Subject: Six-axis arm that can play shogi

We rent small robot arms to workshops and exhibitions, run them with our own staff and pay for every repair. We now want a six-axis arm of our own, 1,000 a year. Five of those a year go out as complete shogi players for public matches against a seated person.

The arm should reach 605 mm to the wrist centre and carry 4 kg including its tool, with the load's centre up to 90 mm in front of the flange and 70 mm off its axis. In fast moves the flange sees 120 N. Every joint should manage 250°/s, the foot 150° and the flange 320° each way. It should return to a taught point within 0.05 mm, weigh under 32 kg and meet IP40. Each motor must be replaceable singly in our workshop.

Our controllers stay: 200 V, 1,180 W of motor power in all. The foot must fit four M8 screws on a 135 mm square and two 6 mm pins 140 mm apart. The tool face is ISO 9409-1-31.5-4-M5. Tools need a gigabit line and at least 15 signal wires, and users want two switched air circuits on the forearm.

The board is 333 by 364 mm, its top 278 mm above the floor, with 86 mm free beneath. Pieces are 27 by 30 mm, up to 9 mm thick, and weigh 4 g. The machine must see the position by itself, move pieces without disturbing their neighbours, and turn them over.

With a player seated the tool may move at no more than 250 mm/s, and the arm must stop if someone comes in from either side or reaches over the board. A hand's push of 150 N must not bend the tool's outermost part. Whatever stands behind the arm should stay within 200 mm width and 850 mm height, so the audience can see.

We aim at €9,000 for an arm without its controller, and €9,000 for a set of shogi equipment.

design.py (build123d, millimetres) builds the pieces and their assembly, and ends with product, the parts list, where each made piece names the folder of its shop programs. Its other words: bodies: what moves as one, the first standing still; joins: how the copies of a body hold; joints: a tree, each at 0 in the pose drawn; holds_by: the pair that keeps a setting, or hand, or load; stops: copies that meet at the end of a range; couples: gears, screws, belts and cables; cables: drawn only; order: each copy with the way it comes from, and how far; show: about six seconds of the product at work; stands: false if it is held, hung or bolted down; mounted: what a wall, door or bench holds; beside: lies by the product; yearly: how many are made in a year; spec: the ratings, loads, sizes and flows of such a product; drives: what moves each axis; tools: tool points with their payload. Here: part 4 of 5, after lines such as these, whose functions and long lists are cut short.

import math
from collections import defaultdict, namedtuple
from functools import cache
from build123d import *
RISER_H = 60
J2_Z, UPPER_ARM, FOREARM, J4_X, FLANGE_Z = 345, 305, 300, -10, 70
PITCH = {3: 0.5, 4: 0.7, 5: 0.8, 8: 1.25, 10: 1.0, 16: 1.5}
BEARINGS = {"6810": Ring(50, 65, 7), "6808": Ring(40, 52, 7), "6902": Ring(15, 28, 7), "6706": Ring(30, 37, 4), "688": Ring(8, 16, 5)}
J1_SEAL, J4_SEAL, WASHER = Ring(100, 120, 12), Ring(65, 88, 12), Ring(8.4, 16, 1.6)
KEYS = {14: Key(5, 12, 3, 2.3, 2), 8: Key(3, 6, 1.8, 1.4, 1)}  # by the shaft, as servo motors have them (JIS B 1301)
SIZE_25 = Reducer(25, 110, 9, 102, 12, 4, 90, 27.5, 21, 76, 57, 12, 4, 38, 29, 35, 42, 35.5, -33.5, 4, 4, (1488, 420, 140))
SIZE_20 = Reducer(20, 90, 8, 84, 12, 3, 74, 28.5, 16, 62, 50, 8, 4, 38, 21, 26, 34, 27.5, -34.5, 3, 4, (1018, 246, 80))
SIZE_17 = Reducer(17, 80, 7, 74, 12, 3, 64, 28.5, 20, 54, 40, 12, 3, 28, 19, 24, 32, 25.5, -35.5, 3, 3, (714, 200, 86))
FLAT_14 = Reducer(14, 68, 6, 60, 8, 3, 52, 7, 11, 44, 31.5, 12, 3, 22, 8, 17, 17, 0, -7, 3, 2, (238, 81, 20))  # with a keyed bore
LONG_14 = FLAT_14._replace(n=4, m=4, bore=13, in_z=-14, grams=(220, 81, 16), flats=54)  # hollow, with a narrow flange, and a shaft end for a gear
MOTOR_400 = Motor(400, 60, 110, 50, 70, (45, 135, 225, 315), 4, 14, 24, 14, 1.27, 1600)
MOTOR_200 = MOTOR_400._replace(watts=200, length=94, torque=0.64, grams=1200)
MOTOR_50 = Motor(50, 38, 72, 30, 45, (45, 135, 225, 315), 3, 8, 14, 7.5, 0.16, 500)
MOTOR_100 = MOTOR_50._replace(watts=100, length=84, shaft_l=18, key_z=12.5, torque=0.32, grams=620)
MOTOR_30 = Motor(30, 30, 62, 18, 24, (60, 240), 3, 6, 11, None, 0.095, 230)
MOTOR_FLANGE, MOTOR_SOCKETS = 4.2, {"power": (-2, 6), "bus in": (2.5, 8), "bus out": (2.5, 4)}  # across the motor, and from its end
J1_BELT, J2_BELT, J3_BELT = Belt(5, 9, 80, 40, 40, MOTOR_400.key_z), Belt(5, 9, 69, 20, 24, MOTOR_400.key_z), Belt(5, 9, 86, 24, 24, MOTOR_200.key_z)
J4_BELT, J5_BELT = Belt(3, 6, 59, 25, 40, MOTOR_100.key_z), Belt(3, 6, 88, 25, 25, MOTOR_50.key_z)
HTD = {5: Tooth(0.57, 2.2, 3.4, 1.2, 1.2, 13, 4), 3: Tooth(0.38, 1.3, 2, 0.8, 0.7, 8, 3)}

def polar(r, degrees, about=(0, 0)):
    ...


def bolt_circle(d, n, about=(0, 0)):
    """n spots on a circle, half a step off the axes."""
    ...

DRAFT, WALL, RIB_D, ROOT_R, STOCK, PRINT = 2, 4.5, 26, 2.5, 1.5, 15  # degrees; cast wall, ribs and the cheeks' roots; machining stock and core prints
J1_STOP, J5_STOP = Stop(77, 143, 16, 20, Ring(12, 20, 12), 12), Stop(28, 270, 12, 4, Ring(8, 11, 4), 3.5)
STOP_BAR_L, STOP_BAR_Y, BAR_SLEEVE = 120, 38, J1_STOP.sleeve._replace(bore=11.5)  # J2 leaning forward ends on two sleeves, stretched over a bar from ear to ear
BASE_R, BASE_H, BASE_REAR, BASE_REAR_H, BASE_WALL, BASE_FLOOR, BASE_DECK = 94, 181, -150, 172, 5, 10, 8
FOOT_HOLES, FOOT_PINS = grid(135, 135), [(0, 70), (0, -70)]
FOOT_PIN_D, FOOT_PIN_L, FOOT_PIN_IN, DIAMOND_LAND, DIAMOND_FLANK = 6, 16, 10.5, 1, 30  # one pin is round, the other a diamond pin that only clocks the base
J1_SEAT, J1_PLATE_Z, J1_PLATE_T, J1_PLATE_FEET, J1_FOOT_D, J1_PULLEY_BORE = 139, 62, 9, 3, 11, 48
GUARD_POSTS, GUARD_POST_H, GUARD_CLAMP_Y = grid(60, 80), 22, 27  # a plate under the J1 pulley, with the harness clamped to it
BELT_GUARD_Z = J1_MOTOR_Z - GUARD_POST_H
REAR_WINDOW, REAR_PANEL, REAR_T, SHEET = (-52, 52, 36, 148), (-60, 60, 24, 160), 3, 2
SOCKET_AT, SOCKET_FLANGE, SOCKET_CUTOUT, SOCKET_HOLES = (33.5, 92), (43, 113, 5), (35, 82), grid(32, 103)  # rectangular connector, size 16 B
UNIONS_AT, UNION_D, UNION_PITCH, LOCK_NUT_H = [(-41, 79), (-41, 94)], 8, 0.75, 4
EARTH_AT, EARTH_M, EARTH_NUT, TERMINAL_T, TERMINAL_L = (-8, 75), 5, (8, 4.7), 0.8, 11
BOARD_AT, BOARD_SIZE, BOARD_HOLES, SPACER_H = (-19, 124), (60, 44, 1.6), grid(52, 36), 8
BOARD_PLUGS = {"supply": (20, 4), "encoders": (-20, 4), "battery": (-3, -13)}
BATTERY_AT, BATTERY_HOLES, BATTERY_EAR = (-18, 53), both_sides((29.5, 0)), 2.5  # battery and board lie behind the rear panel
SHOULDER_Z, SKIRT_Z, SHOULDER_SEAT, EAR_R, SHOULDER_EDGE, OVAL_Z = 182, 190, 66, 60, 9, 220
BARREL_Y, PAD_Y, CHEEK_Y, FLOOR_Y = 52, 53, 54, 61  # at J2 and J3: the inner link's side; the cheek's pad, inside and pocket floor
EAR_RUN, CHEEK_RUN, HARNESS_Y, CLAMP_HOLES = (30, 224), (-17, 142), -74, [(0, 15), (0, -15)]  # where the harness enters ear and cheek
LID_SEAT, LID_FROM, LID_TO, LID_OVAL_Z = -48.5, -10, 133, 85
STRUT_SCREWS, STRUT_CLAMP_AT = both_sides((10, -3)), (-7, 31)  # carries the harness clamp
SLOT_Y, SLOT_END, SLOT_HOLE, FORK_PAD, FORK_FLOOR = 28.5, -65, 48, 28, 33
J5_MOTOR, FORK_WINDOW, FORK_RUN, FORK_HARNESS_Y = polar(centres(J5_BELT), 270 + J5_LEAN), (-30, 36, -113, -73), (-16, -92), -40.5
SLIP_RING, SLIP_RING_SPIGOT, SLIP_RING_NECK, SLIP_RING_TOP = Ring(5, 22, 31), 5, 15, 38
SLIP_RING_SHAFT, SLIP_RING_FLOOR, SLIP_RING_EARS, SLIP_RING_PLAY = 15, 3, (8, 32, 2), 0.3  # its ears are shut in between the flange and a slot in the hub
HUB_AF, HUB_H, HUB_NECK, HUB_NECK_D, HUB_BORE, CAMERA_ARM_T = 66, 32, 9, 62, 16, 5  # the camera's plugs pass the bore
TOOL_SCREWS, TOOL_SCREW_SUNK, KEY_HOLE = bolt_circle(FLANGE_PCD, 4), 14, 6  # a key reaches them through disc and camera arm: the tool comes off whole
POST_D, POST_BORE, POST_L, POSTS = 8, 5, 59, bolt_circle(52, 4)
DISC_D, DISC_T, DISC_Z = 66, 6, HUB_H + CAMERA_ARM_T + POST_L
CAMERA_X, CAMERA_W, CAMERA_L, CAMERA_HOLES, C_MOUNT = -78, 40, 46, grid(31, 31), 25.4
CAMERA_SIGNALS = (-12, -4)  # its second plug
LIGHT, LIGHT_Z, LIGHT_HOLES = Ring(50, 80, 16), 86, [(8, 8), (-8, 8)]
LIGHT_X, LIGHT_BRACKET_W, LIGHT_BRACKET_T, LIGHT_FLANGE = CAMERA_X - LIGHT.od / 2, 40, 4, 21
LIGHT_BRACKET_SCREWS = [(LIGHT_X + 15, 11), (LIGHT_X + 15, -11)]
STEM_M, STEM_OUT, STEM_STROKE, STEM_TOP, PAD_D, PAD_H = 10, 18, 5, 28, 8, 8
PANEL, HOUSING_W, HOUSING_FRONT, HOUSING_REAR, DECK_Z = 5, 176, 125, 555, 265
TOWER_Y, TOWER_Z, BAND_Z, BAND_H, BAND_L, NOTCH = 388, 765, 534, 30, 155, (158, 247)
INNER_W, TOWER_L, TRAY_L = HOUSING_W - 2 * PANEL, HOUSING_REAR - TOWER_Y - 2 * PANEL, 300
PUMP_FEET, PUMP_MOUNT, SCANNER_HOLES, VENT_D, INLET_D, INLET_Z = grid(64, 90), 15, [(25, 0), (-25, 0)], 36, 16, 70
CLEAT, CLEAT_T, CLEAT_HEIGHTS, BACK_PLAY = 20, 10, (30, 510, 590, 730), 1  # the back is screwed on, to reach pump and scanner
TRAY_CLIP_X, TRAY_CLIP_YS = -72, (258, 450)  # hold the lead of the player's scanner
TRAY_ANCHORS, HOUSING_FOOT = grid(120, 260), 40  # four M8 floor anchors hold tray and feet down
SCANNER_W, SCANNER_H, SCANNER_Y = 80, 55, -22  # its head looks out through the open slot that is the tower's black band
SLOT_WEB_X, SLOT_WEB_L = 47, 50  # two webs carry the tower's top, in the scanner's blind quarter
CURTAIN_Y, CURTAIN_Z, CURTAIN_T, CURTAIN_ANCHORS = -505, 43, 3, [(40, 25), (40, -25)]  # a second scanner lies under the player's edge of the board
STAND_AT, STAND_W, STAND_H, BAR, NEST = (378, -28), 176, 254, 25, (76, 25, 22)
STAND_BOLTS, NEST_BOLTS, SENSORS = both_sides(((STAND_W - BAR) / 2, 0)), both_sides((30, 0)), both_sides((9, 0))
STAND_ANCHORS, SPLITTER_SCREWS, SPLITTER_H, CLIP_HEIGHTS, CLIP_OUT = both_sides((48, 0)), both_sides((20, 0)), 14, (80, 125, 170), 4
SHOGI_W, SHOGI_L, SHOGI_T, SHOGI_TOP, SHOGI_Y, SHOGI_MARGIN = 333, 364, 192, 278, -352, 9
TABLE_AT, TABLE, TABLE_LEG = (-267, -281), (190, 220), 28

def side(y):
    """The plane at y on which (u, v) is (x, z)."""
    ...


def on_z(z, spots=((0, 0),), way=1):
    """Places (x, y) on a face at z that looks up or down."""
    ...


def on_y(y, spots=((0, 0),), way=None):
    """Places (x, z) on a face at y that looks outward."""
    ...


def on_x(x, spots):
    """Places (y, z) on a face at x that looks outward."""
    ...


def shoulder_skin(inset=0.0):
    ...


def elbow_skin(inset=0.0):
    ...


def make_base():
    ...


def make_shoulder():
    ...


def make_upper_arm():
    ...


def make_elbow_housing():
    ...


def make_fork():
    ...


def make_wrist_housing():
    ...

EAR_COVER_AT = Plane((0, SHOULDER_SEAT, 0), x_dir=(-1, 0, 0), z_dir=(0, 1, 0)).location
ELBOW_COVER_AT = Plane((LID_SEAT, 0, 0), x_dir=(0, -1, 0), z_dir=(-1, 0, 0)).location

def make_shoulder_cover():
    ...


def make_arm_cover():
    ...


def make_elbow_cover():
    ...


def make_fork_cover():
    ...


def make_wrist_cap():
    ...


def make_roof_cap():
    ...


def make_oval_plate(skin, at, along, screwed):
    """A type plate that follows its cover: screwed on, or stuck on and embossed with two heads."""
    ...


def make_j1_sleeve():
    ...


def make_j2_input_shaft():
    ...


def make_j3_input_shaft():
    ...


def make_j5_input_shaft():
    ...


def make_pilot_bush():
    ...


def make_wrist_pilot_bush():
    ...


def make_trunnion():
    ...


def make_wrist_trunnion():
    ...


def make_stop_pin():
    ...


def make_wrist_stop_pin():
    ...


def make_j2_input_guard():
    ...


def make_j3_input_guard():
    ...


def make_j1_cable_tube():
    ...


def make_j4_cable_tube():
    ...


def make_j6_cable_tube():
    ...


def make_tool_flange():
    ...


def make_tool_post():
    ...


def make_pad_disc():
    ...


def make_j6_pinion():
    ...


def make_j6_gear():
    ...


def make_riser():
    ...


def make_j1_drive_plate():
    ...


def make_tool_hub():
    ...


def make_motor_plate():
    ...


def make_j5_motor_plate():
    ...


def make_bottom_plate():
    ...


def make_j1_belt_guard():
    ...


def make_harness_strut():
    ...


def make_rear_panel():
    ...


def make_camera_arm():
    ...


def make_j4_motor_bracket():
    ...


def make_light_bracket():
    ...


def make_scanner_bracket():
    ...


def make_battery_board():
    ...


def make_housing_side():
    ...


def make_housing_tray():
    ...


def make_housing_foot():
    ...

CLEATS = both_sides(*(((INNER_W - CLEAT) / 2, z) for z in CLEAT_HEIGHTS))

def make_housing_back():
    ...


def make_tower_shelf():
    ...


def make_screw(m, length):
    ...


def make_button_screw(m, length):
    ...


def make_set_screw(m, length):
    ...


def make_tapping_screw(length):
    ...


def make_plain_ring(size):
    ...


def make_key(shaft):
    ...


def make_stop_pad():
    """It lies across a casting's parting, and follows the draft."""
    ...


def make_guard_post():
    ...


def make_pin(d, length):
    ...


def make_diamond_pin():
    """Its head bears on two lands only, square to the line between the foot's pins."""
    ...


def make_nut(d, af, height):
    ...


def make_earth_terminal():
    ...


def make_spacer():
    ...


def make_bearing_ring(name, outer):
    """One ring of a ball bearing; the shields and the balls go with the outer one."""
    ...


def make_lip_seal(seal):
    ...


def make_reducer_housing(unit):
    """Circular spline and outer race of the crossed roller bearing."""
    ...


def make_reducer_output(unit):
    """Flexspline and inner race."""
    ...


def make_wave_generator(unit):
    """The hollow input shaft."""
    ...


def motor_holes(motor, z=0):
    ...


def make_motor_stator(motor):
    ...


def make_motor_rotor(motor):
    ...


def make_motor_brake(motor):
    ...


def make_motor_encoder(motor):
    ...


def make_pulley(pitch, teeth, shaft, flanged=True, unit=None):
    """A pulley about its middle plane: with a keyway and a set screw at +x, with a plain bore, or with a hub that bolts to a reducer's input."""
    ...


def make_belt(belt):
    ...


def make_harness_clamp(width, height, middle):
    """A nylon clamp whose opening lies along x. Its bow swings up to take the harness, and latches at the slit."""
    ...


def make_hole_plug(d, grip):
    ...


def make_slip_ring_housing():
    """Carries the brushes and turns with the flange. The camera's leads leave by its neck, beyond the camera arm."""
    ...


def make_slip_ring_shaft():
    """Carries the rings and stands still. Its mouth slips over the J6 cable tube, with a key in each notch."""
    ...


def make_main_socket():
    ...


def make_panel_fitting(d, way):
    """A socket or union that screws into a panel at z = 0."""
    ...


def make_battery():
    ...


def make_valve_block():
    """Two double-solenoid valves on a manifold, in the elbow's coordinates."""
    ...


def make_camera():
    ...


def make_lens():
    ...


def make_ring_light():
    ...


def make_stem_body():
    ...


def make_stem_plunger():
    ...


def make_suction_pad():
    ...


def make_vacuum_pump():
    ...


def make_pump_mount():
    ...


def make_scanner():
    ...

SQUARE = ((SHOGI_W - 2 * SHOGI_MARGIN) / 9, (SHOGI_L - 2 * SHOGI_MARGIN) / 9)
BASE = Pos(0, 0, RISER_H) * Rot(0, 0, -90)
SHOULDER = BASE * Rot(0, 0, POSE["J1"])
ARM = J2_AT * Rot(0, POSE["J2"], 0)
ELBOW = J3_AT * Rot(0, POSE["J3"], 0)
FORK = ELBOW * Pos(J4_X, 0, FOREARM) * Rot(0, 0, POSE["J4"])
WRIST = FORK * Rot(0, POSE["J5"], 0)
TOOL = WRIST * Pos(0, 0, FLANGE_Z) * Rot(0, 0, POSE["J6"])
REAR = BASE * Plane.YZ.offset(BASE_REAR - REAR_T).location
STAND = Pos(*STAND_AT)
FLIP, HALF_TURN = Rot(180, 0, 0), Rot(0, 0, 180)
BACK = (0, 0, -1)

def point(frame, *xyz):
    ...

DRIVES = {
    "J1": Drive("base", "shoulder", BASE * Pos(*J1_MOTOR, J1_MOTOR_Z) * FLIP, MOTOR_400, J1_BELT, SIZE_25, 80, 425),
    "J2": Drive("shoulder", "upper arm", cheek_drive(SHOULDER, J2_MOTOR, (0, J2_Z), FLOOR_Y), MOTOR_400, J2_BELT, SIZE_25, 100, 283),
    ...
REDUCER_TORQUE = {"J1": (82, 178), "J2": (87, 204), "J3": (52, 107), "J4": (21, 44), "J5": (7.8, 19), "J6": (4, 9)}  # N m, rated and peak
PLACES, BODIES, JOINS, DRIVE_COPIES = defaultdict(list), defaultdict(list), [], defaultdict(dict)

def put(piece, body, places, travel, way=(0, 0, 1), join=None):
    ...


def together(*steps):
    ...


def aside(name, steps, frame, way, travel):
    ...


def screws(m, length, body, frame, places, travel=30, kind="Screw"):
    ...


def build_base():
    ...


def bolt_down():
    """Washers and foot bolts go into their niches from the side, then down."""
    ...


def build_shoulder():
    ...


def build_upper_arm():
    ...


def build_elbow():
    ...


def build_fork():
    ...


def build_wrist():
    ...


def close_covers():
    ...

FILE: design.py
def build_tool():
    front, stem = TOOL * Pos(0, 0, HUB_H + CAMERA_ARM_T), TOOL * Pos(0, 0, DISC_Z + DISC_T)
    light = TOOL * Pos(CAMERA_X, 0, LIGHT_Z)
    eye = [
        put("Camera arm", "flange", TOOL * Pos(0, 0, HUB_H), 0),
        put("Camera", "flange", TOOL * Pos(CAMERA_X, 0, HUB_H), 20, BACK),
        screws(3, 10, "flange", front * Pos(CAMERA_X, 0), on_z(0, CAMERA_HOLES)),
        put("Light bracket", "flange", front * Pos(LIGHT_X, 0), 20),
        screws(3, 8, "flange", front, on_z(LIGHT_BRACKET_T, LIGHT_BRACKET_SCREWS), 70),
        put("Lens", "flange", TOOL * Pos(CAMERA_X, 0, HUB_H), 80),
        put("Ring light", "flange", light, 30),
        screws(3, 10, "flange", light, on_x(-LIGHT.od / 2 - LIGHT_BRACKET_T, LIGHT_HOLES)),
    ]
    sucker = [
        put("Pad disc", "flange", TOOL * Pos(0, 0, DISC_Z), 0),
        together(put("Sprung stem body", "flange", stem, 40), put("Sprung stem plunger", "pad", stem, 0)),
        put("Stem nut", "flange", TOOL * Pos(0, 0, DISC_Z) * FLIP, 30),
        put("Suction pad", "pad", stem * Pos(0, 0, STEM_OUT), 15),
    ]
    return [
        together(put("Slip ring housing", "flange", TOOL, 20), put("Slip ring shaft", "wrist", WRIST * Pos(0, 0, FLANGE_Z), 0)),
        put("Tool hub", "flange", TOOL, 50),
        screws(5, 25, "flange", TOOL, on_z(HUB_H - TOOL_SCREW_SUNK, TOOL_SCREWS)),
        *aside("camera unit", eye, TOOL, (0, 0, 1), 60),
        put("Tool post", "flange", [front * p for p in on_z(0, POSTS)], 30),
        *aside("pad unit", sucker, TOOL, (0, 0, 1), 40),
        screws(4, 80, "flange", stem, on_z(0, POSTS), 5),
    ]


TRAY = Pos(0, HOUSING_REAR - PANEL - TRAY_L / 2, PANEL)
PUMP = TRAY * Pos(0, 0, PANEL + PUMP_MOUNT)
TOWER = Pos(0, TOWER_Y + PANEL + TOWER_L / 2)
SHELF = TOWER * Pos(0, 0, BAND_Z - SCANNER_H - PANEL)
CURTAIN = Pos(0, CURTAIN_Y + CURTAIN_T) * Rot(0, 0, 90)
INLET = on_y(HOUSING_REAR, [(0, INLET_Z)])[0]


def build_housing():
    def cemented(piece, place):
        return put(piece, "base", place, 200, (1, 0, 0), ("Housing side-1", "glue"))

    def standing(y, z0, z1):
        return side(y + PANEL).location * Pos(0, (z0 + z1) / 2)

    left, right = (Plane.YZ.offset(x).location for x in (-HOUSING_W / 2, INNER_W / 2))
    webs = [TOWER * Plane.YZ.offset(x - PANEL / 2).location * Pos((TOWER_L - SLOT_WEB_L) / 2, BAND_Z + BAND_H / 2) for x in (SLOT_WEB_X, -SLOT_WEB_X)]
    cleats = on_y(HOUSING_REAR - PANEL - CLEAT_T, CLEATS)
    back = [
        put("Housing back", "base", side(HOUSING_REAR).location, 0),
        put("Housing socket", "base", INLET, 30),
        put("Socket nut", "base", INLET * Pos(0, 0, -PANEL) * FLIP, 20),
    ]
    return [
        put("Housing side", "base", left, 0),
        cemented("Housing foot", [TRAY * Pos(0, y, -PANEL) for _, y in TRAY_ANCHORS[1:3]]),
        cemented("Housing tray", TRAY),
        put("Cable clip", "base", [Pos(TRAY_CLIP_X, y, 2 * PANEL) * Rot(0, 0, 90) for y in TRAY_CLIP_YS], 15, join=("Housing tray-1", "glue")),
        put("Pump mount", "base", [TRAY * p for p in on_z(PANEL, PUMP_FEET)], 30),
        screws(4, 10, "base", TRAY, on_z(0, PUMP_FEET, -1), kind="Button screw"),
        put("Vacuum pump", "base", PUMP, 30),
        screws(4, 8, "base", PUMP, on_z(3, PUMP_FEET), 80),
        cemented("Tower shelf", SHELF),
        cemented("Housing deck", Pos(0, (HOUSING_FRONT + TOWER_Y + PANEL) / 2, DECK_Z - PANEL)),
        cemented("Tower lower front", standing(TOWER_Y, DECK_Z, BAND_Z)),
        cemented("Slot plate", TOWER * Pos(0, 0, BAND_Z - PANEL)),
        put("Slot web", "base", webs, 20, (0, 1, 0), ("Slot plate-1", "glue")),
        cemented("Slot plate", TOWER * Pos(0, 0, BAND_Z + BAND_H)),
        cemented("Tower upper front", standing(TOWER_Y, BAND_Z + BAND_H, TOWER_Z)),
        cemented("Tower top", TOWER * Pos(0, 0, TOWER_Z - PANEL)),
        put("Housing side", "base", right, 20, join=("Housing deck-1", "glue")),
        put("Housing front", "base", side(HOUSING_FRONT).location, 20, join=("Housing side-1", "glue")),
        put("Vent plug", "base", TOWER * Pos(0, 0, TOWER_Z), 20, join=("Tower top-1", "snap")),
        put("Housing cleat", "base", cleats[1::2], 30, join=("Housing side-1", "glue")),
        put("Housing cleat", "base", cleats[::2], 30, join=("Housing side-2", "glue")),
        put("Safety scanner", "base", SHELF * Pos(0, SCANNER_Y, PANEL), TOWER_L, (0, 1, 0)),
        screws(4, 10, "base", SHELF * Pos(0, SCANNER_Y), on_z(0, SCANNER_HOLES, -1), kind="Button screw"),
        *aside("housing back", back, INLET, (0, 0, 1), 40),
        screws(4, 14, "base", Location(), on_y(HOUSING_REAR, CLEATS), kind="Button screw"),
    ]


def build_curtain():
    """This scanner's field stands upright between the player and the board, where the arm cannot shade it."""
    scanner = on_y(CURTAIN_Y, [(0, CURTAIN_Z)])[0]
    return [
        put("Scanner bracket", "base", CURTAIN, 0),
        put("Safety scanner", "base", scanner, 30),
        screws(4, 10, "base", scanner, on_z(-CURTAIN_T, SCANNER_HOLES, -1), kind="Button screw"),
    ]


def build_stand():
    head = STAND * Pos(0, 0, STAND_H - BAR)
    clips = [[STAND * Pos(way * (STAND_W / 2 - BAR), 0, z) * Rot(0, -90 * way, 0) for z in CLIP_HEIGHTS] for way in (1, -1)]
    return [
        put("Stand foot", "base", STAND, 0),
        put("Stand socket", "base", STAND * Pos(0, 0, BAR), 30),
        screws(3, 20, "base", STAND, on_z(BAR + SPLITTER_H, SPLITTER_SCREWS)),
        put("Stand post", "base", [STAND * p for p in on_z(BAR, STAND_BOLTS)], 30),
        screws(5, 30, "base", STAND, on_z(6, STAND_BOLTS, -1)),
        put("Stand bar", "base", head, 30),
        screws(5, 30, "base", head, on_z(BAR - 6, STAND_BOLTS)),
        put("Turning nest", "base", head * Pos(0, 0, BAR), 30),
        screws(5, 30, "base", head, on_z(BAR + NEST[2], NEST_BOLTS)),
        put("Piece sensor", "base", [head * p for p in on_z(0, SENSORS, -1)], 30),
        *(put("Cable clip", "base", places, 15, join=(f"Stand post-{k + 1}", "glue")) for k, places in enumerate(clips)),
    ]


def set_out_game():
    squares = [(f, -4) for f in range(-4, 5)] + [(-3, -3), (3, -3)] + [(f, -2) for f in range(-4, 5)]
    pieces = [Pos(0, SHOGI_Y, SHOGI_TOP) * Rot(0, 0, player) * Pos(f * SQUARE[0], r * SQUARE[1]) for player in (0, 180) for f, r in squares]
    return [
        together(put("Table frame", "base", Pos(*TABLE_AT), 300, (-1, 0, 0)), put("Table top", "base", Pos(*TABLE_AT, SHOGI_TOP - 3), 0)),
        put("Shogi board", "base", Pos(0, SHOGI_Y), 400, (0, -1, 0)),
        put("Shogi piece", "base", pieces, 15, join=("Shogi board-1", "rests")),
    ]


ORDER = [
    put("Riser", "base", BASE * Pos(0, 0, -RISER_H), 0),
    *(put(pin, "base", BASE * p, 20, join=("Riser-1", "press")) for pin, p in zip(("Dowel 6x16", "Diamond pin"), on_z(-FOOT_PIN_IN, FOOT_PINS))),
    *aside("base", build_base(), BASE, (0, 0, 1), 40),
    *bolt_down(),
    *build_shoulder(),
    *build_upper_arm(),
    *build_elbow(),
    *build_fork(),
    *build_wrist(),
    *close_covers(),
    *build_tool(),
    *aside("pump housing", build_housing(), Location(), (0, 1, 0), 120),
    *aside("turning stand", build_stand(), STAND, (0, 0, 1), 30),
    *set_out_game(),
    *aside("player's scanner", build_curtain(), Location(), (0, -1, 0), 120),
]


# ---- Harness
# Its leads are loose, greased ETFE cores in braid, each free to twist by itself. They are threaded with their contacts crimped on, and these then snap into the plugs.
# The clamps are shut with each joint at mid-travel. The leads bear 450 degrees of twist a metre, and loose service loops give them that length from each clamp to the next clamp or plug.
# J6 twists no lead: the camera's two end on each side of the slip ring, and the vacuum tube runs through its bore and swivels on the stem.
def route(body, frame, *points):
    return [(body, (frame * Pos(*p)).position) for p in points]


def shifted(trunk, shift):
    """A route that starts so far beside the trunk, and keeps its place in the bundle."""
    ways = [(b - a).normalized() for (_, a), (_, b) in zip(trunk, trunk[1:])]
    points = []
    for (body, corner), before, after in zip(trunk, ways[:1] + ways, ways + ways[-1:]):
        mitre = (before + after).normalized()
        points.append((body, corner + shift - before * (shift.dot(mitre) / before.dot(mitre))))
        shift -= mitre * (2 * shift.dot(mitre))
    return points


def alongside(trunk, r, degrees):
    """A strand on a ring round the trunk."""
    way = (trunk[1][1] - trunk[0][1]).normalized()
    sideways = way.cross(Vector(0, 0, 1)).normalized()
    u, v = polar(r, degrees)
    return shifted(trunk, sideways * u + sideways.cross(way) * v)


def cable(d, finish, corners_of):
    """A cable along a route, with bends of over three diameters' radius."""
    ways = [(b - a).normalized() for (_, a), (_, b) in zip(corners_of, corners_of[1:])]
    through = [(*corners_of[0], ways[0])]
    for (body, corner), before, after in zip(corners_of[1:], ways, ways[1:]):
        lead = (3.1 * d + 0.5) * math.tan(math.radians(before.get_angle(after)) / 2)
        through += [(body, corner - before * lead, before), (body, corner + after * lead, after)] if lead > 0.5 else [(body, corner, after)]
    through.append((*corners_of[-1], ways[-1]))
    return {"d": d, "finish": finish, "through": [[body, [round(c, 2) for c in at], [round(c, 4) for c in way]] for body, at, way in through]}


def to_motor(joint, lead, way="power"):
    """The last straight of a lead, into its socket on a motor's encoder."""
    motor, (y, z) = DRIVES[joint].motor, MOTOR_SOCKETS[way]
    return route(DRIVES[joint].on, DRIVE_COPIES[joint]["frame"], *((motor.frame / 2 - 1 + s, y, z - motor.length) for s in (lead, 0)))


def from_encoder(joint, lead):
    return to_motor(joint, lead, "bus out")[::-1]


def to_board(plug, lead, pin=0):
    """The last straight of a lead, into a header of the battery board."""
    x, y = BOARD_PLUGS[plug]
    return route("base", REAR * Pos(*BOARD_AT, REAR_T + SPACER_H + BOARD_SIZE[2]), (x + 2 * pin, y, lead), (x + 2 * pin, y, 0))


def round_base(x, z):
    """Along the base's right side, down past the drive plate and into the clamp under the belt guard."""
    return route("base", BASE, (-38, -41, z), (x, -64, z - 6), (x, -64, UNDER_GUARD))


def through_forearm(u, v, x):
    """Round the loop in the elbow, through J4 at (u, v), along the fork's right cheek and into J5, x beside the middle."""
    loop, beside = TRUNK[-1:] + route("elbow", ELBOW, *J4_LOOP), (FORK * Pos(u, v)).position - FORK.position
    return shifted(loop[::-1], beside)[::-1][1:] + route(
        "fork", FORK, (u, v, -130), (FORK_RUN[0] + x, FORK_HARNESS_Y, FORK_RUN[1]), (x, FORK_HARNESS_Y, 0))


def through_wrist(*bends, end):
    """From J5 round the bends, from the last of them along the J6 tube, and to a spot in the mouth of the slip ring's shaft."""
    return route("wrist", WRIST, *bends, (*bends[-1][:2], FLANGE_Z - SLIP_RING_SPIGOT), (*end, FLANGE_Z + SLIP_RING_FLOOR))


CLAMP_MIDDLE = -HARNESS_Y - FLOOR_Y
UNDER_GUARD, CAMERA_PLUG = BELT_GUARD_Z - SHEET - CLAMP_MIDDLE, HUB_H - CAMERA_L - 14
J3_LOOP = ((-11, -30, -6), (32, -31, -19), (17, -4, -43), (-32, -22, -31), (-32, -39, -9))  # in the elbow, from the trunnion round its rear to the clamp
J4_LOOP = ((-48, -9, 60), (-21, -27, 73), (-3, -42, 66), (-7, -16, 22), (-36, -7, -33), (13, 9, -45), (42, -3, -19), (40, 4, 57),
           (19, 8, 54), (J4_X, 0, 47), (J4_X, 0, 90))  # on round the J3 input guard to the J4 tube; the motor's bracket keeps it off the belt
POWER_LOOPS = {  # of the lead that ends at a motor just past a joint, in that motor's link
    "J2": ((-5, 2.5, 179), (-27, 45, 196), (-61, 18, 214), (-32, -24, 173)),
    "J3": ((-48, -37, 11), (-29, -7, 75)),
    "J6": ((-9, -4, 4), (10, 2, -39), (-16, -11, -45), (-10, -23, 10), (-20, 3, 12)),
}
BUS_LOOPS = {  # and of the encoder bus beside it
    "J2": ((5, 0, 180), (-14, 39, 178), (-48, 13, 208), (-32, -23, 184)),
    "J3": ((21, -33, 37), (2, 7, 62)),
    "J6": ((-3, 5, -2), (0, 6, -40), (-17, -11, -37), (-24, -16, 14), (-11, 8, 14)),
}
TRUNK = [
    *route("base", BASE, (BASE_REAR + 5, 41, 88), (-100, 41, 88), (-38, 41, 88), (0, 66, 80), (0, 66, 22), (0, 35, UNDER_GUARD), (0, 0, UNDER_GUARD)),
    *route("shoulder", SHOULDER, (0, 0, 180), (39, 0, 190), (39, -14, EAR_RUN[1] - 6), (EAR_RUN[0], HARNESS_Y, EAR_RUN[1]), (0, HARNESS_Y, J2_Z)),
    *route("upper arm", ARM, (0, -24, 0), (-15, -30, 92), (CHEEK_RUN[0], HARNESS_Y, CHEEK_RUN[1]), (0, HARNESS_Y, UPPER_ARM)),
    *route("elbow", ELBOW, *J3_LOOP, *((LID_SEAT + CLAMP_MIDDLE, STRUT_CLAMP_AT[0], STRUT_CLAMP_AT[1] + z) for z in (-6, 13))),
]
STRANDS = {name: alongside(TRUNK, 6.2, 36 * k) for k, name in enumerate(("J2", "J5", "network", "air", "encoders", "valves", "J6", "J3", "J4", "signals"))}  # round the vacuum tube
BUS, BUS_IN_FORK = STRANDS["encoders"], through_forearm(-4.6, 1.5, -4.2)

CABLES = [
    # Motors and brakes
    cable(5, "orange plastic", route("base", BASE, (BASE_REAR + 5, 44, 104), (-122, 44, 104), (-116, 52, 130)) + to_motor("J1", 33)),
    cable(5, "orange plastic", STRANDS["J2"][:7] + route("shoulder", SHOULDER, *POWER_LOOPS["J2"]) + to_motor("J2", 27)),
    cable(5, "orange plastic", STRANDS["J3"][:13] + route("upper arm", ARM, *POWER_LOOPS["J3"]) + to_motor("J3", 20)),
    cable(3.5, "orange plastic", STRANDS["J4"][:-2] + to_motor("J4", 30)),
    cable(3.5, "orange plastic", STRANDS["J5"] + through_forearm(0, 4.8, 0)[:-2] + route("fork", FORK, (-28, 4.6, -96)) + to_motor("J5", 10)),
    cable(3.5, "orange plastic", STRANDS["J6"] + through_forearm(-2.8, -3.9, -7.9) + route("wrist", WRIST, *POWER_LOOPS["J6"]) + to_motor("J6", 18)),
    # Encoder bus: from the board to J1, and on from each encoder to the next
    *(cable(3.5, "violet plastic", way + to_motor(joint, lead, "bus in")) for joint, lead, way in (
        ("J1", 33, to_board("encoders", 40)[::-1] + route("base", BASE, (-63, -40, 122), (-63, 42, 122))),
        ("J2", 19, from_encoder("J1", 36) + route("base", BASE, (-100, 52, 125), (-100, 46, 92)) + BUS[2:7] + route("shoulder", SHOULDER, *BUS_LOOPS["J2"])),
        ("J3", 10, from_encoder("J2", 17) + route("shoulder", SHOULDER, (15, -12, 180)) + BUS[8:13] + route("upper arm", ARM, *BUS_LOOPS["J3"])),
        ("J4", 25, from_encoder("J3", 34) + BUS[14:-2]),
        ("J5", 10, from_encoder("J4", 19) + BUS[-2:] + BUS_IN_FORK[:-2] + route("fork", FORK, (-28, 0, -97))),
        ("J6", 10, from_encoder("J5", 19) + route("fork", FORK, (-18, FORK_HARNESS_Y, -78)) + BUS_IN_FORK[-1:] + route("wrist", WRIST, *BUS_LOOPS["J6"])),
    )),
    # Camera: network and signals to the slip ring's shaft, and on from its housing
    cable(4, "light grey plastic", STRANDS["network"] + through_forearm(4.6, 1.5, 7.6)
          + through_wrist((14, -18, 3), (-24, -8, -21), (-23, -1, -44), (8, 5, -45), (2.4, 1, 21), end=(3.5, 1))),
    cable(3.3, "grey plastic", STRANDS["signals"] + through_forearm(2.8, -3.9, 3.7)
          + through_wrist((8, -14, 5), (-25, -1, -32), (-14, 15, -49), (3, 6, -40), (-1.5, 2, 28), end=(-2.5, 3))),
    cable(4, "light grey plastic", route("flange", TOOL, *((-2, -4.5, z) for z in (SLIP_RING_TOP, 54)))
          + route("flange", TOOL, (0, -48, 54), (-40, -42, 10), (-52, -34, CAMERA_PLUG - 22), (CAMERA_X, 0, CAMERA_PLUG - 22), (CAMERA_X, 0, CAMERA_PLUG))),
    cable(3.3, "grey plastic", route("flange", TOOL, *((2, -4.5, z) for z in (SLIP_RING_TOP, 50)))
          + route("flange", TOOL, (3, -51, 50), (-39, -46, 8), (-55, -38, CAMERA_PLUG - 17), *((CAMERA_X + CAMERA_SIGNALS[0], CAMERA_SIGNALS[1], CAMERA_PLUG - z) for z in (17, 0)))),
    cable(2.5, "black plastic", route("flange", TOOL, (CAMERA_X, CAMERA_W / 2, 0), (CAMERA_X, 36, 0), (CAMERA_X, 36, LIGHT_Z))),

    # Vacuum, air and valves
    cable(4, "light blue plastic", route("base", PUMP, (0, -62, 60), (0, -95, 60)) + route("base", REAR, (*UNIONS_AT[0], -45), (*UNIONS_AT[0], -10))),
    cable(4, "light blue plastic", route("base", REAR, (*UNIONS_AT[0], 10)) + round_base(-5, UNIONS_AT[0][1]) + TRUNK[6:] + through_forearm(0, 0, -0.2)
          + through_wrist((-1.9, -2, 13), end=(-0.2, -0.2)) + route("flange", TOOL, (0, 0, DISC_Z + DISC_T - STEM_TOP))),
    cable(4, "blue plastic", route("base", REAR, (*UNIONS_AT[1], 10)) + round_base(5, UNIONS_AT[1][1]) + STRANDS["air"][6:] + route("elbow", ELBOW, (-40, -7, 70), (-40, 18, 70))),
    cable(3, "grey plastic", STRANDS["valves"] + route("elbow", ELBOW, (-40, 12, 64), (-40, 18, 64))),
    # Battery, board and earth
    *(cable(1.2, f"{colour} plastic", route("base", REAR * Pos(*BATTERY_AT), (2 * pin - 4, 15, 10), (2 * pin - 4, 28, 10), (2 * pin - 4, 40, 20.5)) + to_board("battery", 8, pin))
      for pin, colour in enumerate(("red", "black"))),
    cable(1.2, "grey plastic", route("base", REAR, (24, 124, 8), (24, 124, 20.5)) + to_board("supply", 8)),  # a ribbon of five
    cable(2, "green plastic", route("base", REAR * Pos(*EARTH_AT), (0, TERMINAL_L, REAR_T + 2), (0, 18, REAR_T + 2), (0, 18, 20))
          + route("base", REAR * Pos(*SOCKET_AT), (0, -35, 20), (0, -35, 8))),
    # Pump, scanners and piece sensors
    cable(5, "grey plastic", route("base", PUMP, (0, 65, 30), (0, 90, 30)) + route("base", INLET, (0, 4, -35), (0, 4, -10))),
    cable(4, "yellow plastic", route("base", SHELF, (0, SCANNER_Y + SCANNER_W / 2, 30), (0, 62, 30), (0, 62, -330)) + route("base", INLET, (3, -2, -45), (3, -2, -10))),
    cable(4, "black plastic", route("base", Location(), (-SCANNER_W / 2, CURTAIN_Y - 20, CURTAIN_Z), (-62, CURTAIN_Y - 20, CURTAIN_Z), (-62, -420, 3), (-62, -150, 3), (-92, -100, 3),
                                    (-92, 85, 3), (-70, 112, 3), (-70, 200, 3), *((TRAY_CLIP_X, y, 2 * PANEL + CLIP_OUT) for y in (242, 470))) + route("base", INLET, (-3, -2, -35), (-3, -2, -10))),
    *(cable(4, "light grey plastic", route("base", STAND, *((math.copysign(u, x), 0, z) for u, z in (
        (x, STAND_H - BAR - 30), (x, STAND_H - BAR - 45), (STAND_W / 2 - BAR - CLIP_OUT, STAND_H - BAR - 38), (STAND_W / 2 - BAR - CLIP_OUT, BAR + 30), (x, BAR + 35), (x, BAR + SPLITTER_H + 5)))))
      for x, _ in SENSORS),
]


# ---- Parts list
def made(material, finish, *names):
    return {name: {"folder": name.lower().replace(" ", "_"), "material": material, "finish": finish} for name in names}


def bought(name, material, finish, grams, *threads, **more):
    return {"bought": name, "material": material, "finish": finish, "grams": round(grams, 1), "threads": [t for group in threads for t in group], **more}


def threads(places, d, depth, male=False, pitch=None):
    return [{"male": male, "d": d, "pitch": pitch or PITCH[d], "from": point(p, 0, 0, 0), "to": point(p, 0, 0, -depth)} for p in places]


def motor_pieces(motor):
    name = f"AC servo motor 200 V {motor.watts} W, {motor.frame} frame, {motor.torque} N m, 6000 rpm, with 24 V spring brake and 17-bit absolute encoder"
    return {
        f"Motor {motor.watts} W stator": bought(name, "steel", "black paint", 0.5 * motor.grams, threads(motor_holes(motor), motor.m, 6)),
        f"Motor {motor.watts} W rotor": bought(name, "steel", "bright steel", 0.2 * motor.grams),
        f"Motor {motor.watts} W brake": bought(name, "steel", "grey steel", 0.25 * motor.grams),
        f"Motor {motor.watts} W encoder": bought(name, "PBT-GF30", "dark red plastic", 0.05 * motor.grams),
    }


def reducer_pieces(joint):
    unit = DRIVES[joint].reducer
    name = f"strain wave reducer, {'high-torque hollow' if unit.in_pcd else 'flat hollow'} unit {unit.size} with crossed roller bearing, {DRIVES[joint].ratio} to 1, {REDUCER_TORQUE[joint][0]} N m, shielded input, bore {unit.bore}"
    input_end = on_z(unit.in_z, bolt_circle(unit.in_pcd, 6), -1) if unit.in_pcd else []
    return {
        f"{joint} reducer housing": bought(name, "alloy steel", "blackened steel" if joint == "J6" else "grey steel", unit.grams[0]),
        f"{joint} reducer output": bought(name, "bearing steel", "bright steel", unit.grams[1], threads(on_z(unit.out_z, bolt_circle(unit.out_pcd, unit.out_n)), unit.out_m, 2.3 * unit.out_m)),
        f"{joint} wave generator": bought(name, "alloy steel", "bright steel", unit.grams[2], threads(input_end, 3, 5)),
    }


def pulley_piece(kind, pitch, teeth, shaft, grams):
    form = HTD[pitch]
    root = teeth * pitch / math.tau - form.line - form.depth
    screw = threads(on_x(root, [(0, 0)]), form.screw, root - shaft / 2 - KEYS[shaft].hub)
    name = f"timing pulley HTD {pitch}M, {teeth} teeth, {'flanged' if kind == 'Pulley' else 'without flanges'}, bore {shaft} with keyway"
    return {f"{kind} {pitch}M {teeth}T bore {shaft}": bought(name, "aluminium 6061-T6", "aluminium", grams, screw)}


def bearing_pieces(name, grams):
    d, od, w = BEARINGS[name]
    return {f"Bearing {name} {which} ring": bought(f"ball bearing {name}-2Z, {d} x {od} x {w}", "bearing steel", "bright steel", share * grams) for which, share in (("outer", 0.85), ("inner", 0.15))}


SCREW_STANDARDS = {"Screw": "ISO4762", "Button screw": "ISO7380", "Set screw": "ISO4026"}
WHITE_PAINT, WHITE_PLASTIC, BLACK_ANODISED = "#eeeeea paint", "#eeeeea plastic", "black anodised"
PIECES = {
    **made("aluminium A356", WHITE_PAINT, "Base", "Shoulder", "Upper arm", "Elbow housing", "Fork"),  # A356-T6: sent out for heat treatment between casting and milling
    **made("ABS", WHITE_PLASTIC, "Shoulder cover", "Arm cover", "Elbow cover", "Fork cover"),
    **made("ABS", "black plastic", "Wrist cap"),
    **made("TPE", WHITE_PLASTIC, "Roof cap"),  # 90 Shore A
    **made("aluminium 6061-T6", BLACK_ANODISED, "Wrist housing", "Riser", "Tool hub", "Camera arm", "Tool post", "Pad disc", "Stand bar", "Stand foot", "Stand post"),
    **made("aluminium 6061-T6", "aluminium", "J1 drive plate", "J2 input guard", "J3 input guard"),
    **made("aluminium 5052-H32", BLACK_ANODISED, "Light bracket"),
    **made("steel C45", "blackened steel", "J1 sleeve", "J2 input shaft", "J3 input shaft", "J5 input shaft", "Pilot bush", "Wrist pilot bush", "Trunnion", "Wrist trunnion"),
    **made("alloy steel 42CrMo4", "blackened steel", "Tool flange", "J6 pinion", "J6 gear", "Stop pin", "Wrist stop pin"),
    **made("acetal (POM)", "white plastic", "J1 cable tube", "J4 cable tube", "J6 cable tube", "Turning nest"),
    **made("steel DC01", "zinc steel", "Motor plate", "J5 motor plate", "J4 motor bracket", "Bottom plate", "Rear panel", "J1 belt guard", "Harness strut", "Scanner bracket"),
    **made("acrylic", "#f4f6f6 plastic", "Housing side", "Housing front", "Housing deck", "Housing tray", "Housing foot", "Housing back", "Housing cleat", "Tower lower front", "Tower upper front", "Tower top", "Tower shelf"),
    **made("acrylic", "#141214 plastic", "Slot plate", "Slot web"),
    **made("FR4", "green", "Battery board"),
    **{name: entry for motor in (MOTOR_400, MOTOR_200, MOTOR_100, MOTOR_50, MOTOR_30) for name, entry in motor_pieces(motor).items()},
    **{name: entry for joint in DRIVES for name, entry in reducer_pieces(joint).items()},
    **{f"{joint} belt": bought(f"timing belt HTD {d.belt.pitch}M, {d.belt.width} wide, endless, {d.belt.teeth * d.belt.pitch} long", "rubber", "black rubber",
                               d.belt.teeth * d.belt.pitch**2 * d.belt.width / 1300, flexible=True) for joint, d in DRIVES.items() if d.belt},
    **pulley_piece("Pulley", 5, 24, 14, 30), **pulley_piece("Pulley", 5, 20, 14, 19), **pulley_piece("Pulley", 3, 25, 8, 8),
    **pulley_piece("Plain pulley", 5, 40, 14, 94), **pulley_piece("Plain pulley", 5, 24, 14, 27), **pulley_piece("Plain pulley", 3, 25, 8, 7),
    "Pulley 5M 40T bore 48": bought("timing pulley HTD 5M, 40 teeth, flanged, bore 48 H6", "steel C45", "blackened steel", 115),
    "J4 reducer pulley": bought("timing pulley HTD 3M, 40 teeth, without flanges, bore 19, with six bolt holes", "aluminium 6061-T6", "aluminium", 22),
    **bearing_pieces("6810", 52), **bearing_pieces("6808", 33), **bearing_pieces("6902", 16), **bearing_pieces("6706", 7), **bearing_pieces("688", 4),
    **{name: {"bought": f"{SCREW_STANDARDS[kind]} {size}"} for name in PLACES for kind, _, size in [name.rpartition(" ")] if kind in SCREW_STANDARDS},
    **{name: {"bought": name.replace("Dowel", "ISO2338")} for name in PLACES if name.startswith("Dowel")},
    "Stop bar": {"bought": f"ISO2338 {J1_STOP.sleeve.bore}x{STOP_BAR_L}"},
    "Diamond pin": bought("diamond dowel pin, hardened and ground, shank 6 p6, head 5.97, 16 long", "alloy steel", "bright steel", 3),
    "Washer M8": {"bought": "ISO7089 M8"},
    "Plate screw": {"bought": "TAPPING 2.2x6.5"},
    "Key 5x5x12": bought("parallel key DIN 6885 A 5 x 5 x 12", "steel C45", "bright steel", 2.1),
    "Key 3x3x6": bought("parallel key DIN 6885 A 3 x 3 x 6", "steel C45", "bright steel", 0.4),
    "J1 lip seal": bought("rotary shaft seal 100 x 120 x 12, type A, nbr", "rubber NBR", "black rubber", 55),
    "J4 lip seal": bought("rotary shaft seal 65 x 88 x 12, type A, nbr", "rubber NBR", "black rubber", 45),
    "Earth nut": {"bought": f"ISO4032 M{EARTH_M}"},
    "Earth terminal": bought("toothed crimp ring terminal M5, 1.5 mm2", "copper", "nickel", 1),
    "Union nut": bought("panel nut M8 x 0.75", "brass", "nickel", 1.8, threads(on_z(LOCK_NUT_H), UNION_D, LOCK_NUT_H, pitch=UNION_PITCH)),
    "Stem nut": bought("panel nut M10 x 1", "brass", "nickel", 2.3, threads(on_z(LOCK_NUT_H), STEM_M, LOCK_NUT_H)),
    "Socket nut": bought("panel nut M16 x 1.5", "brass", "nickel", 3.8, threads(on_z(LOCK_NUT_H), INLET_D, LOCK_NUT_H)),
    "J1 stop pad": bought("urethane bumper sleeve 12 x 20 x 12, 95 Shore A", "rubber", WHITE_PLASTIC, 2.9),
    "J2 stop pad": bought("urethane bumper sleeve 11.5 x 20 x 12, 95 Shore A", "rubber", WHITE_PLASTIC, 3),
    "J5 stop pad": bought("urethane bumper sleeve 8 x 11 x 4, 60 Shore D", "rubber", WHITE_PLASTIC, 0.2),
    "Stop pad": bought("self-adhesive urethane bumper pad 24 x 14 x 3, 95 Shore A", "rubber", WHITE_PLASTIC, 1.2),
    "Harness clamp": bought("hinged nylon cable clamp 18", "PA6", "black plastic", 4),
    "Wrist harness clamp": bought("hinged nylon flat cable clamp 20 x 5", "PA6", "black plastic", 2),
    "Cable clip": bought("self-adhesive cable clip 4", "PA6", "white plastic", 0.3),
    **{f"Slip ring {part}": bought("through-bore slip ring 22 x 43, bore 5, gold contacts, one gigabit Ethernet channel and 17 signal ways, 60 V 1 A, 250 rpm, with leads", "plastic", "black plastic", grams)
       for part, grams in (("housing", 16), ("shaft", 14))},
    "Guard post": bought("hexagon standoff M4 x 22, male and female", "steel", "zinc steel", 7.3, threads(on_z(0), 4, 8, True), threads(on_z(GUARD_POST_H), 4, 8)),
    "Slot plug": bought("hole plug 48", "LDPE", "black plastic", 5),
    "Vent plug": bought("hole plug 36", "LDPE", "black plastic", 3),
    "Board spacer": bought("hexagon standoff M3 x 8, female", "brass", "nickel", 1.2, threads(on_z(SPACER_H), 3, SPACER_H)),
    "Main socket": bought("keyed modular panel connector, size 16 B, inlet 250 V 16 A: 20 power contacts, 36 signal contacts and a gigabit module", "aluminium", "grey paint", 240),
    "Housing socket": bought("circular panel connector M12 A, 12 pins, M16 thread, power inlet 24 V 1.5 A and signals", "brass", "nickel", 20, threads(on_z(0), INLET_D, 10, True)),
    "Stand socket": bought("sensor splitter box, two M8 sockets to one M12 A connector, power inlet 24 V 3 A and two signals", "plastic", "black plastic", 25),
    "Air union": bought("push-in bulkhead union for 4 mm tube, M8 x 0.75", "brass", "nickel", 6, threads(on_z(0), UNION_D, 10, True, UNION_PITCH)),
    "Encoder battery": bought("encoder backup battery 3.6 V, two primary lithium AA cells in a holder with fuse", "plastic", "violet plastic", 48),
    "Valve block": bought("manifold with two 5/2 double-solenoid valves, 24 V 0.4 W, one inlet and four outlets for 4 mm tube", "aluminium", "light grey plastic", 95),
    "Shoulder type plate": bought("self-adhesive oval type plate 44 x 20", "PET", "dark grey plastic", 0.5, flexible=True),
    "Elbow type plate": bought("oval type plate 44 x 20 with two holes", "aluminium", "grey paint", 0.9),
    "Camera": bought("gigabit camera, powered over its network cable, 3 W, C mount, with 24 V light output", "aluminium", "black paint", 110,
                     threads(on_z(0, CAMERA_HOLES), 3, 6), threads(on_z(0), C_MOUNT, 6, pitch=0.794)),
    "Lens": bought("C-mount lens 8 mm with hood", "aluminium", "black paint", 95, threads(on_z(0), C_MOUNT, 4, True, 0.794)),
    "Ring light": bought("LED ring light 80 x 50, 24 V 3 W", "aluminium", "black paint", 85, threads(on_x(-LIGHT.od / 2, LIGHT_HOLES), 3, 7)),
    "Sprung stem body": bought("sprung vacuum stem M10 x 1, 5 mm stroke, 1 N, with rotary fitting for 4 mm tube", "brass", "nickel", 9, threads(on_z(0), STEM_M, STEM_TOP - 10, True)),
    "Sprung stem plunger": bought("sprung vacuum stem M10 x 1, 5 mm stroke, 1 N, with rotary fitting for 4 mm tube", "stainless steel 304", "stainless steel", 11, threads(on_z(STEM_OUT), 5, 6)),
    "Suction pad": bought("vacuum suction cup 8 mm, silicone, M5 male, 2 N", "silicone", "white rubber", 1.5, threads(on_z(0), 5, 4, True)),
    "Vacuum pump": bought("diaphragm vacuum pump 24 V 12 W, with filter, release valve and vacuum switch", "aluminium", "grey paint", 620),
    "Pump mount": bought("rubber buffer mount 15 x 15 M4, two tapped holes", "rubber", "black rubber", 7, threads(on_z(PUMP_MOUNT) + on_z(0, way=-1), 4, 6.5)),
    "Safety scanner": bought("safety laser scanner 24 V 6 W, 270 degrees, two channels", "aluminium", "black paint", 520, threads(on_z(0, SCANNER_HOLES, -1), 4, 8)),
    "Piece sensor": bought("photoelectric sensor M10 x 1, 24 V", "brass", "nickel", 22, threads(on_z(0), STEM_M, 18, True)),
    "Shogi board": bought("shogi board with legs", "spruce", "#c99a3c paint", 11000, prop=True),
    "Shogi piece": bought("shogi piece", "maple", "maple", 4, prop=True),
    "Table frame": bought("piece table", "oak", "black paint", 950, prop=True),
    "Table top": bought("piece table", "oak", "oak", 90, prop=True),
}


def copies(name, piece):
    return [place * piece for place in PLACES[name]]


if __name__ == "__main__":
    assembly = Compound(children=[
        *copies("Riser", make_riser()),  # Riser
        *copies("Dowel 6x16", make_pin(FOOT_PIN_D, FOOT_PIN_L)),  # Dowel 6x16
        *copies("Diamond pin", make_diamond_pin()),  # Diamond pin
        *copies("Base", make_base()),  # Base
        *copies("J1 sleeve", make_j1_sleeve()),  # J1 sleeve
        *copies("Bearing 6810 outer ring", make_bearing_ring("6810", outer=True)),  # Bearing 6810 outer ring
        *copies("Bearing 6810 inner ring", make_bearing_ring("6810", outer=False)),  # Bearing 6810 inner ring
        *copies("J1 drive plate", make_j1_drive_plate()),  # J1 drive plate
        *copies("Motor 400 W stator", make_motor_stator(MOTOR_400)),  # Motor 400 W stator
        *copies("Motor 400 W rotor", make_motor_rotor(MOTOR_400)),  # Motor 400 W rotor
        *copies("Motor 400 W brake", make_motor_brake(MOTOR_400)),  # Motor 400 W brake
        *copies("Motor 400 W encoder", make_motor_encoder(MOTOR_400)),  # Motor 400 W encoder
        *copies("Button screw M4x14", make_button_screw(4, 14)),  # Button screw M4x14
        *copies("Key 5x5x12", make_key(14)),  # Key 5x5x12
        *copies("Plain pulley 5M 40T bore 14", make_pulley(5, 40, 14, flanged=False)),  # Plain pulley 5M 40T bore 14
        *copies("Pulley 5M 40T bore 48", make_pulley(5, 40, J1_PULLEY_BORE)),  # Pulley 5M 40T bore 48
        *copies("Set screw M4x4", make_set_screw(4, 4)),  # Set screw M4x4
        *copies("J1 belt", make_belt(J1_BELT)),  # J1 belt
        *copies("Guard post", make_guard_post()),  # Guard post
        *copies("J1 belt guard", make_j1_belt_guard()),  # J1 belt guard
        *copies("Screw M3x4", make_screw(3, 4)),  # Screw M3x4
        *copies("Dowel 4x16", make_pin(4, 16)),  # Dowel 4x16
        *copies("Rear panel", make_rear_panel()),  # Rear panel
        *copies("Main socket", make_main_socket()),  # Main socket
        *copies("Screw M3x6", make_screw(3, 6)),  # Screw M3x6
        *copies("Air union", make_panel_fitting(UNION_D, 4)),  # Air union
        *copies("Union nut", make_nut(UNION_D, 11, LOCK_NUT_H)),  # Union nut
        *copies("Screw M5x10", make_screw(5, 10)),  # Screw M5x10
        *copies("Earth terminal", make_earth_terminal()),  # Earth terminal
        *copies("Earth nut", make_nut(EARTH_M, *EARTH_NUT)),  # Earth nut
        *copies("Encoder battery", make_battery()),  # Encoder battery
        *copies("Screw M3x5", make_screw(3, 5)),  # Screw M3x5
        *copies("Board spacer", make_spacer()),  # Board spacer
        *copies("Battery board", make_battery_board()),  # Battery board
        *copies("J1 reducer housing", make_reducer_housing(SIZE_25)),  # J1 reducer housing
        *copies("J1 reducer output", make_reducer_output(SIZE_25)),  # J1 reducer output
        *copies("J1 wave generator", make_wave_generator(SIZE_25)),  # J1 wave generator
        *copies("Screw M4x16", make_screw(4, 16)),  # Screw M4x16
        *copies("J1 lip seal", make_lip_seal(J1_SEAL)),  # J1 lip seal
        *copies("J1 stop pad", make_plain_ring(J1_STOP.sleeve)),  # J1 stop pad
        *copies("Screw M4x20", make_screw(4, 20)),  # Screw M4x20
        *copies("Screw M3x8", make_screw(3, 8)),  # Screw M3x8
        *copies("Button screw M4x8", make_button_screw(4, 8)),  # Button screw M4x8
        *copies("Bottom plate", make_bottom_plate()),  # Bottom plate
        *copies("Washer M8", make_plain_ring(WASHER)),  # Washer M8
        *copies("Screw M8x35", make_screw(8, 35)),  # Screw M8x35
        *copies("Shoulder", make_shoulder()),  # Shoulder
        *copies("J1 cable tube", make_j1_cable_tube()),  # J1 cable tube
        *copies("Stop bar", make_pin(J1_STOP.sleeve.bore, STOP_BAR_L)),  # Stop bar
        *copies("J2 stop pad", make_plain_ring(BAR_SLEEVE)),  # J2 stop pad
        *copies("Roof cap", make_roof_cap()),  # Roof cap
        *copies("Motor plate", make_motor_plate()),  # Motor plate
        *copies("Screw M4x8", make_screw(4, 8)),  # Screw M4x8
        *copies("Pulley 5M 20T bore 14", make_pulley(5, 20, 14)),  # Pulley 5M 20T bore 14
        *copies("Screw M4x10", make_screw(4, 10)),  # Screw M4x10
        *copies("Upper arm", make_upper_arm()),  # Upper arm
        *copies("J2 reducer housing", make_reducer_housing(SIZE_25)),  # J2 reducer housing
        *copies("J2 reducer output", make_reducer_output(SIZE_25)),  # J2 reducer output
        *copies("J2 wave generator", make_wave_generator(SIZE_25)),  # J2 wave generator
        *copies("Stop pad", make_stop_pad()),  # Stop pad
        *copies("Motor 200 W stator", make_motor_stator(MOTOR_200)),  # Motor 200 W stator
        *copies("Motor 200 W rotor", make_motor_rotor(MOTOR_200)),  # Motor 200 W rotor
        *copies("Motor 200 W brake", make_motor_brake(MOTOR_200)),  # Motor 200 W brake
        *copies("Motor 200 W encoder", make_motor_encoder(MOTOR_200)),  # Motor 200 W encoder
        *copies("Pulley 5M 24T bore 14", make_pulley(5, 24, 14)),  # Pulley 5M 24T bore 14
        *copies("Plain pulley 5M 24T bore 14", make_pulley(5, 24, 14, flanged=False)),  # Plain pulley 5M 24T bore 14
        *copies("Pilot bush", make_pilot_bush()),  # Pilot bush
        *copies("J2 input shaft", make_j2_input_shaft()),  # J2 input shaft
        *copies("J2 input guard", make_j2_input_guard()),  # J2 input guard
        *copies("Bearing 6902 outer ring", make_bearing_ring("6902", outer=True)),  # Bearing 6902 outer ring
        *copies("Bearing 6902 inner ring", make_bearing_ring("6902", outer=False)),  # Bearing 6902 inner ring
        *copies("Bearing 6808 outer ring", make_bearing_ring("6808", outer=True)),  # Bearing 6808 outer ring
        *copies("Bearing 6808 inner ring", make_bearing_ring("6808", outer=False)),  # Bearing 6808 inner ring
        *copies("Stop pin", make_stop_pin()),  # Stop pin
        *copies("Trunnion", make_trunnion()),  # Trunnion
        *copies("J2 belt", make_belt(J2_BELT)),  # J2 belt
        *copies("Elbow housing", make_elbow_housing()),  # Elbow housing
        *copies("J4 motor bracket", make_j4_motor_bracket()),  # J4 motor bracket
        *copies("Motor 100 W stator", make_motor_stator(MOTOR_100)),  # Motor 100 W stator
        *copies("Motor 100 W rotor", make_motor_rotor(MOTOR_100)),  # Motor 100 W rotor
        *copies("Motor 100 W brake", make_motor_brake(MOTOR_100)),  # Motor 100 W brake
        *copies("Motor 100 W encoder", make_motor_encoder(MOTOR_100)),  # Motor 100 W encoder
        *copies("Dowel 3x10", make_pin(3, 10)),  # Dowel 3x10
        *copies("Motor 50 W stator", make_motor_stator(MOTOR_50)),  # Motor 50 W stator
        *copies("Motor 50 W rotor", make_motor_rotor(MOTOR_50)),  # Motor 50 W rotor
        *copies("Motor 50 W brake", make_motor_brake(MOTOR_50)),  # Motor 50 W brake
        *copies("Motor 50 W encoder", make_motor_encoder(MOTOR_50)),  # Motor 50 W encoder
        *copies("Button screw M3x5", make_button_screw(3, 5)),  # Button screw M3x5
        *copies("Button screw M3x8", make_button_screw(3, 8)),  # Button screw M3x8
        *copies("Pulley 3M 25T bore 8", make_pulley(3, 25, 8)),  # Pulley 3M 25T bore 8
        *copies("Plain pulley 3M 25T bore 8", make_pulley(3, 25, 8, flanged=False)),  # Plain pulley 3M 25T bore 8
        *copies("Key 3x3x6", make_key(8)),  # Key 3x3x6
        *copies("Set screw M3x4", make_set_screw(3, 4)),  # Set screw M3x4
        *copies("J4 reducer housing", make_reducer_housing(SIZE_17)),  # J4 reducer housing
        *copies("J4 reducer output", make_reducer_output(SIZE_17)),  # J4 reducer output
        *copies("J4 wave generator", make_wave_generator(SIZE_17)),  # J4 wave generator
        *copies("J4 reducer pulley", make_pulley(3, 40, SIZE_17.bore, flanged=False, unit=SIZE_17)),  # J4 reducer pulley
        *copies("Button screw M3x14", make_button_screw(3, 14)),  # Button screw M3x14
        *copies("J3 reducer housing", make_reducer_housing(SIZE_20)),  # J3 reducer housing
        *copies("J3 reducer output", make_reducer_output(SIZE_20)),  # J3 reducer output
        *copies("J3 wave generator", make_wave_generator(SIZE_20)),  # J3 wave generator
        *copies("Screw M3x14", make_screw(3, 14)),  # Screw M3x14
        *copies("J3 input shaft", make_j3_input_shaft()),  # J3 input shaft
        *copies("J3 input guard", make_j3_input_guard()),  # J3 input guard
        *copies("J3 belt", make_belt(J3_BELT)),  # J3 belt
        *copies("Screw M3x12", make_screw(3, 12)),  # Screw M3x12
        *copies("J4 belt", make_belt(J4_BELT)),  # J4 belt
        *copies("J4 lip seal", make_lip_seal(J4_SEAL)),  # J4 lip seal
        *copies("Valve block", make_valve_block()),  # Valve block
        *copies("Harness strut", make_harness_strut()),  # Harness strut
        *copies("Elbow cover", make_elbow_cover()),  # Elbow cover
        *copies("Elbow type plate", make_oval_plate(elbow_skin, ELBOW_COVER_AT, LID_OVAL_Z, screwed=True)),  # Elbow type plate
        *copies("Plate screw", make_tapping_screw(6.5)),  # Plate screw
        *copies("Fork", make_fork()),  # Fork
        *copies("J4 cable tube", make_j4_cable_tube()),  # J4 cable tube
        *copies("Slot plug", make_hole_plug(SLOT_HOLE, WALL)),  # Slot plug
        *copies("J5 motor plate", make_j5_motor_plate()),  # J5 motor plate
        *copies("Wrist housing", make_wrist_housing()),  # Wrist housing
        *copies("Motor 30 W stator", make_motor_stator(MOTOR_30)),  # Motor 30 W stator
        *copies("Motor 30 W rotor", make_motor_rotor(MOTOR_30)),  # Motor 30 W rotor
        *copies("Motor 30 W brake", make_motor_brake(MOTOR_30)),  # Motor 30 W brake
        *copies("Motor 30 W encoder", make_motor_encoder(MOTOR_30)),  # Motor 30 W encoder
        *copies("J6 pinion", make_j6_pinion()),  # J6 pinion
        *copies("J6 reducer housing", make_reducer_housing(LONG_14)),  # J6 reducer housing
        *copies("J6 reducer output", make_reducer_output(LONG_14)),  # J6 reducer output
        *copies("J6 wave generator", make_wave_generator(LONG_14)),  # J6 wave generator
        *copies("J6 gear", make_j6_gear()),  # J6 gear
        *copies("Screw M4x12", make_screw(4, 12)),  # Screw M4x12
        *copies("J5 reducer housing", make_reducer_housing(FLAT_14)),  # J5 reducer housing
        *copies("J5 reducer output", make_reducer_output(FLAT_14)),  # J5 reducer output
        *copies("J5 wave generator", make_wave_generator(FLAT_14)),  # J5 wave generator
        *copies("Wrist cap", make_wrist_cap()),  # Wrist cap
        *copies("Tool flange", make_tool_flange()),  # Tool flange
        *copies("Dowel 2x8", make_pin(2, 8)),  # Dowel 2x8
        *copies("J6 cable tube", make_j6_cable_tube()),  # J6 cable tube
        *copies("Wrist pilot bush", make_wrist_pilot_bush()),  # Wrist pilot bush
        *copies("Dowel 2x12", make_pin(2, 12)),  # Dowel 2x12
        *copies("Wrist stop pin", make_wrist_stop_pin()),  # Wrist stop pin
        *copies("J5 stop pad", make_plain_ring(J5_STOP.sleeve)),  # J5 stop pad
        *copies("Screw M3x10", make_screw(3, 10)),  # Screw M3x10
        *copies("J5 input shaft", make_j5_input_shaft()),  # J5 input shaft
        *copies("Bearing 688 outer ring", make_bearing_ring("688", outer=True)),  # Bearing 688 outer ring
        *copies("Bearing 688 inner ring", make_bearing_ring("688", outer=False)),  # Bearing 688 inner ring
        *copies("Bearing 6706 outer ring", make_bearing_ring("6706", outer=True)),  # Bearing 6706 outer ring
        *copies("Bearing 6706 inner ring", make_bearing_ring("6706", outer=False)),  # Bearing 6706 inner ring
        *copies("Wrist trunnion", make_wrist_trunnion()),  # Wrist trunnion
        *copies("J5 belt", make_belt(J5_BELT)),  # J5 belt
        *copies("Harness clamp", make_harness_clamp(18, 18, -HARNESS_Y - FLOOR_Y)),  # Harness clamp
        *copies("Wrist harness clamp", make_harness_clamp(20, 5, -FORK_HARNESS_Y - FORK_FLOOR)),  # Wrist harness clamp
        *copies("Shoulder cover", make_shoulder_cover()),  # Shoulder cover
        *copies("Arm cover", make_arm_cover()),  # Arm cover
        *copies("Fork cover", make_fork_cover()),  # Fork cover
        *copies("Shoulder type plate", make_oval_plate(shoulder_skin, EAR_COVER_AT, OVAL_Z, screwed=False)),  # Shoulder type plate
        *copies("Camera arm", make_camera_arm()),  # Camera arm
        *copies("Slip ring housing", make_slip_ring_housing()),  # Slip ring housing
        *copies("Slip ring shaft", make_slip_ring_shaft()),  # Slip ring shaft
        *copies("Camera", make_camera()),  # Camera
        *copies("Light bracket", make_light_bracket()),  # Light bracket
        *copies("Lens", make_lens()),  # Lens
        *copies("Ring light", make_ring_light()),  # Ring light
        *copies("Pad disc", make_pad_disc()),  # Pad disc
        *copies("Sprung stem body", make_stem_body()),  # Sprung stem body
        *copies("Sprung stem plunger", make_stem_plunger()),  # Sprung stem plunger
        *copies("Stem nut", make_nut(STEM_M, 13, LOCK_NUT_H)),  # Stem nut
        *copies("Suction pad", make_suction_pad()),  # Suction pad
        *copies("Dowel 5x12", make_pin(5, 12)),  # Dowel 5x12
        *copies("Tool hub", make_tool_hub()),  # Tool hub
        *copies("Screw M5x25", make_screw(5, 25)),  # Screw M5x25
        *copies("Screw M5x30", make_screw(5, 30)),  # Screw M5x30
        *copies("Tool post", make_tool_post()),  # Tool post
        *copies("Screw M4x80", make_screw(4, 80)),  # Screw M4x80
        *copies("Housing back", make_housing_back()),  # Housing back
        *copies("Housing socket", make_panel_fitting(INLET_D, 11)),  # Housing socket
        *copies("Socket nut", make_nut(INLET_D, 19, LOCK_NUT_H)),  # Socket nut
        *copies("Housing side", make_housing_side()),  # Housing side
        *copies("Housing tray", make_housing_tray()),  # Housing tray
        *copies("Housing foot", make_housing_foot()),  # Housing foot
        *copies("Pump mount", make_pump_mount()),  # Pump mount
        *copies("Button screw M4x10", make_button_screw(4, 10)),  # Button screw M4x10
        *copies("Vacuum pump", make_vacuum_pump()),  # Vacuum pump
        *copies("Tower shelf", make_tower_shelf()),  # Tower shelf
        *copies("Safety scanner", make_scanner()),  # Safety scanner
        *copies("Scanner bracket", make_scanner_bracket()),  # Scanner bracket
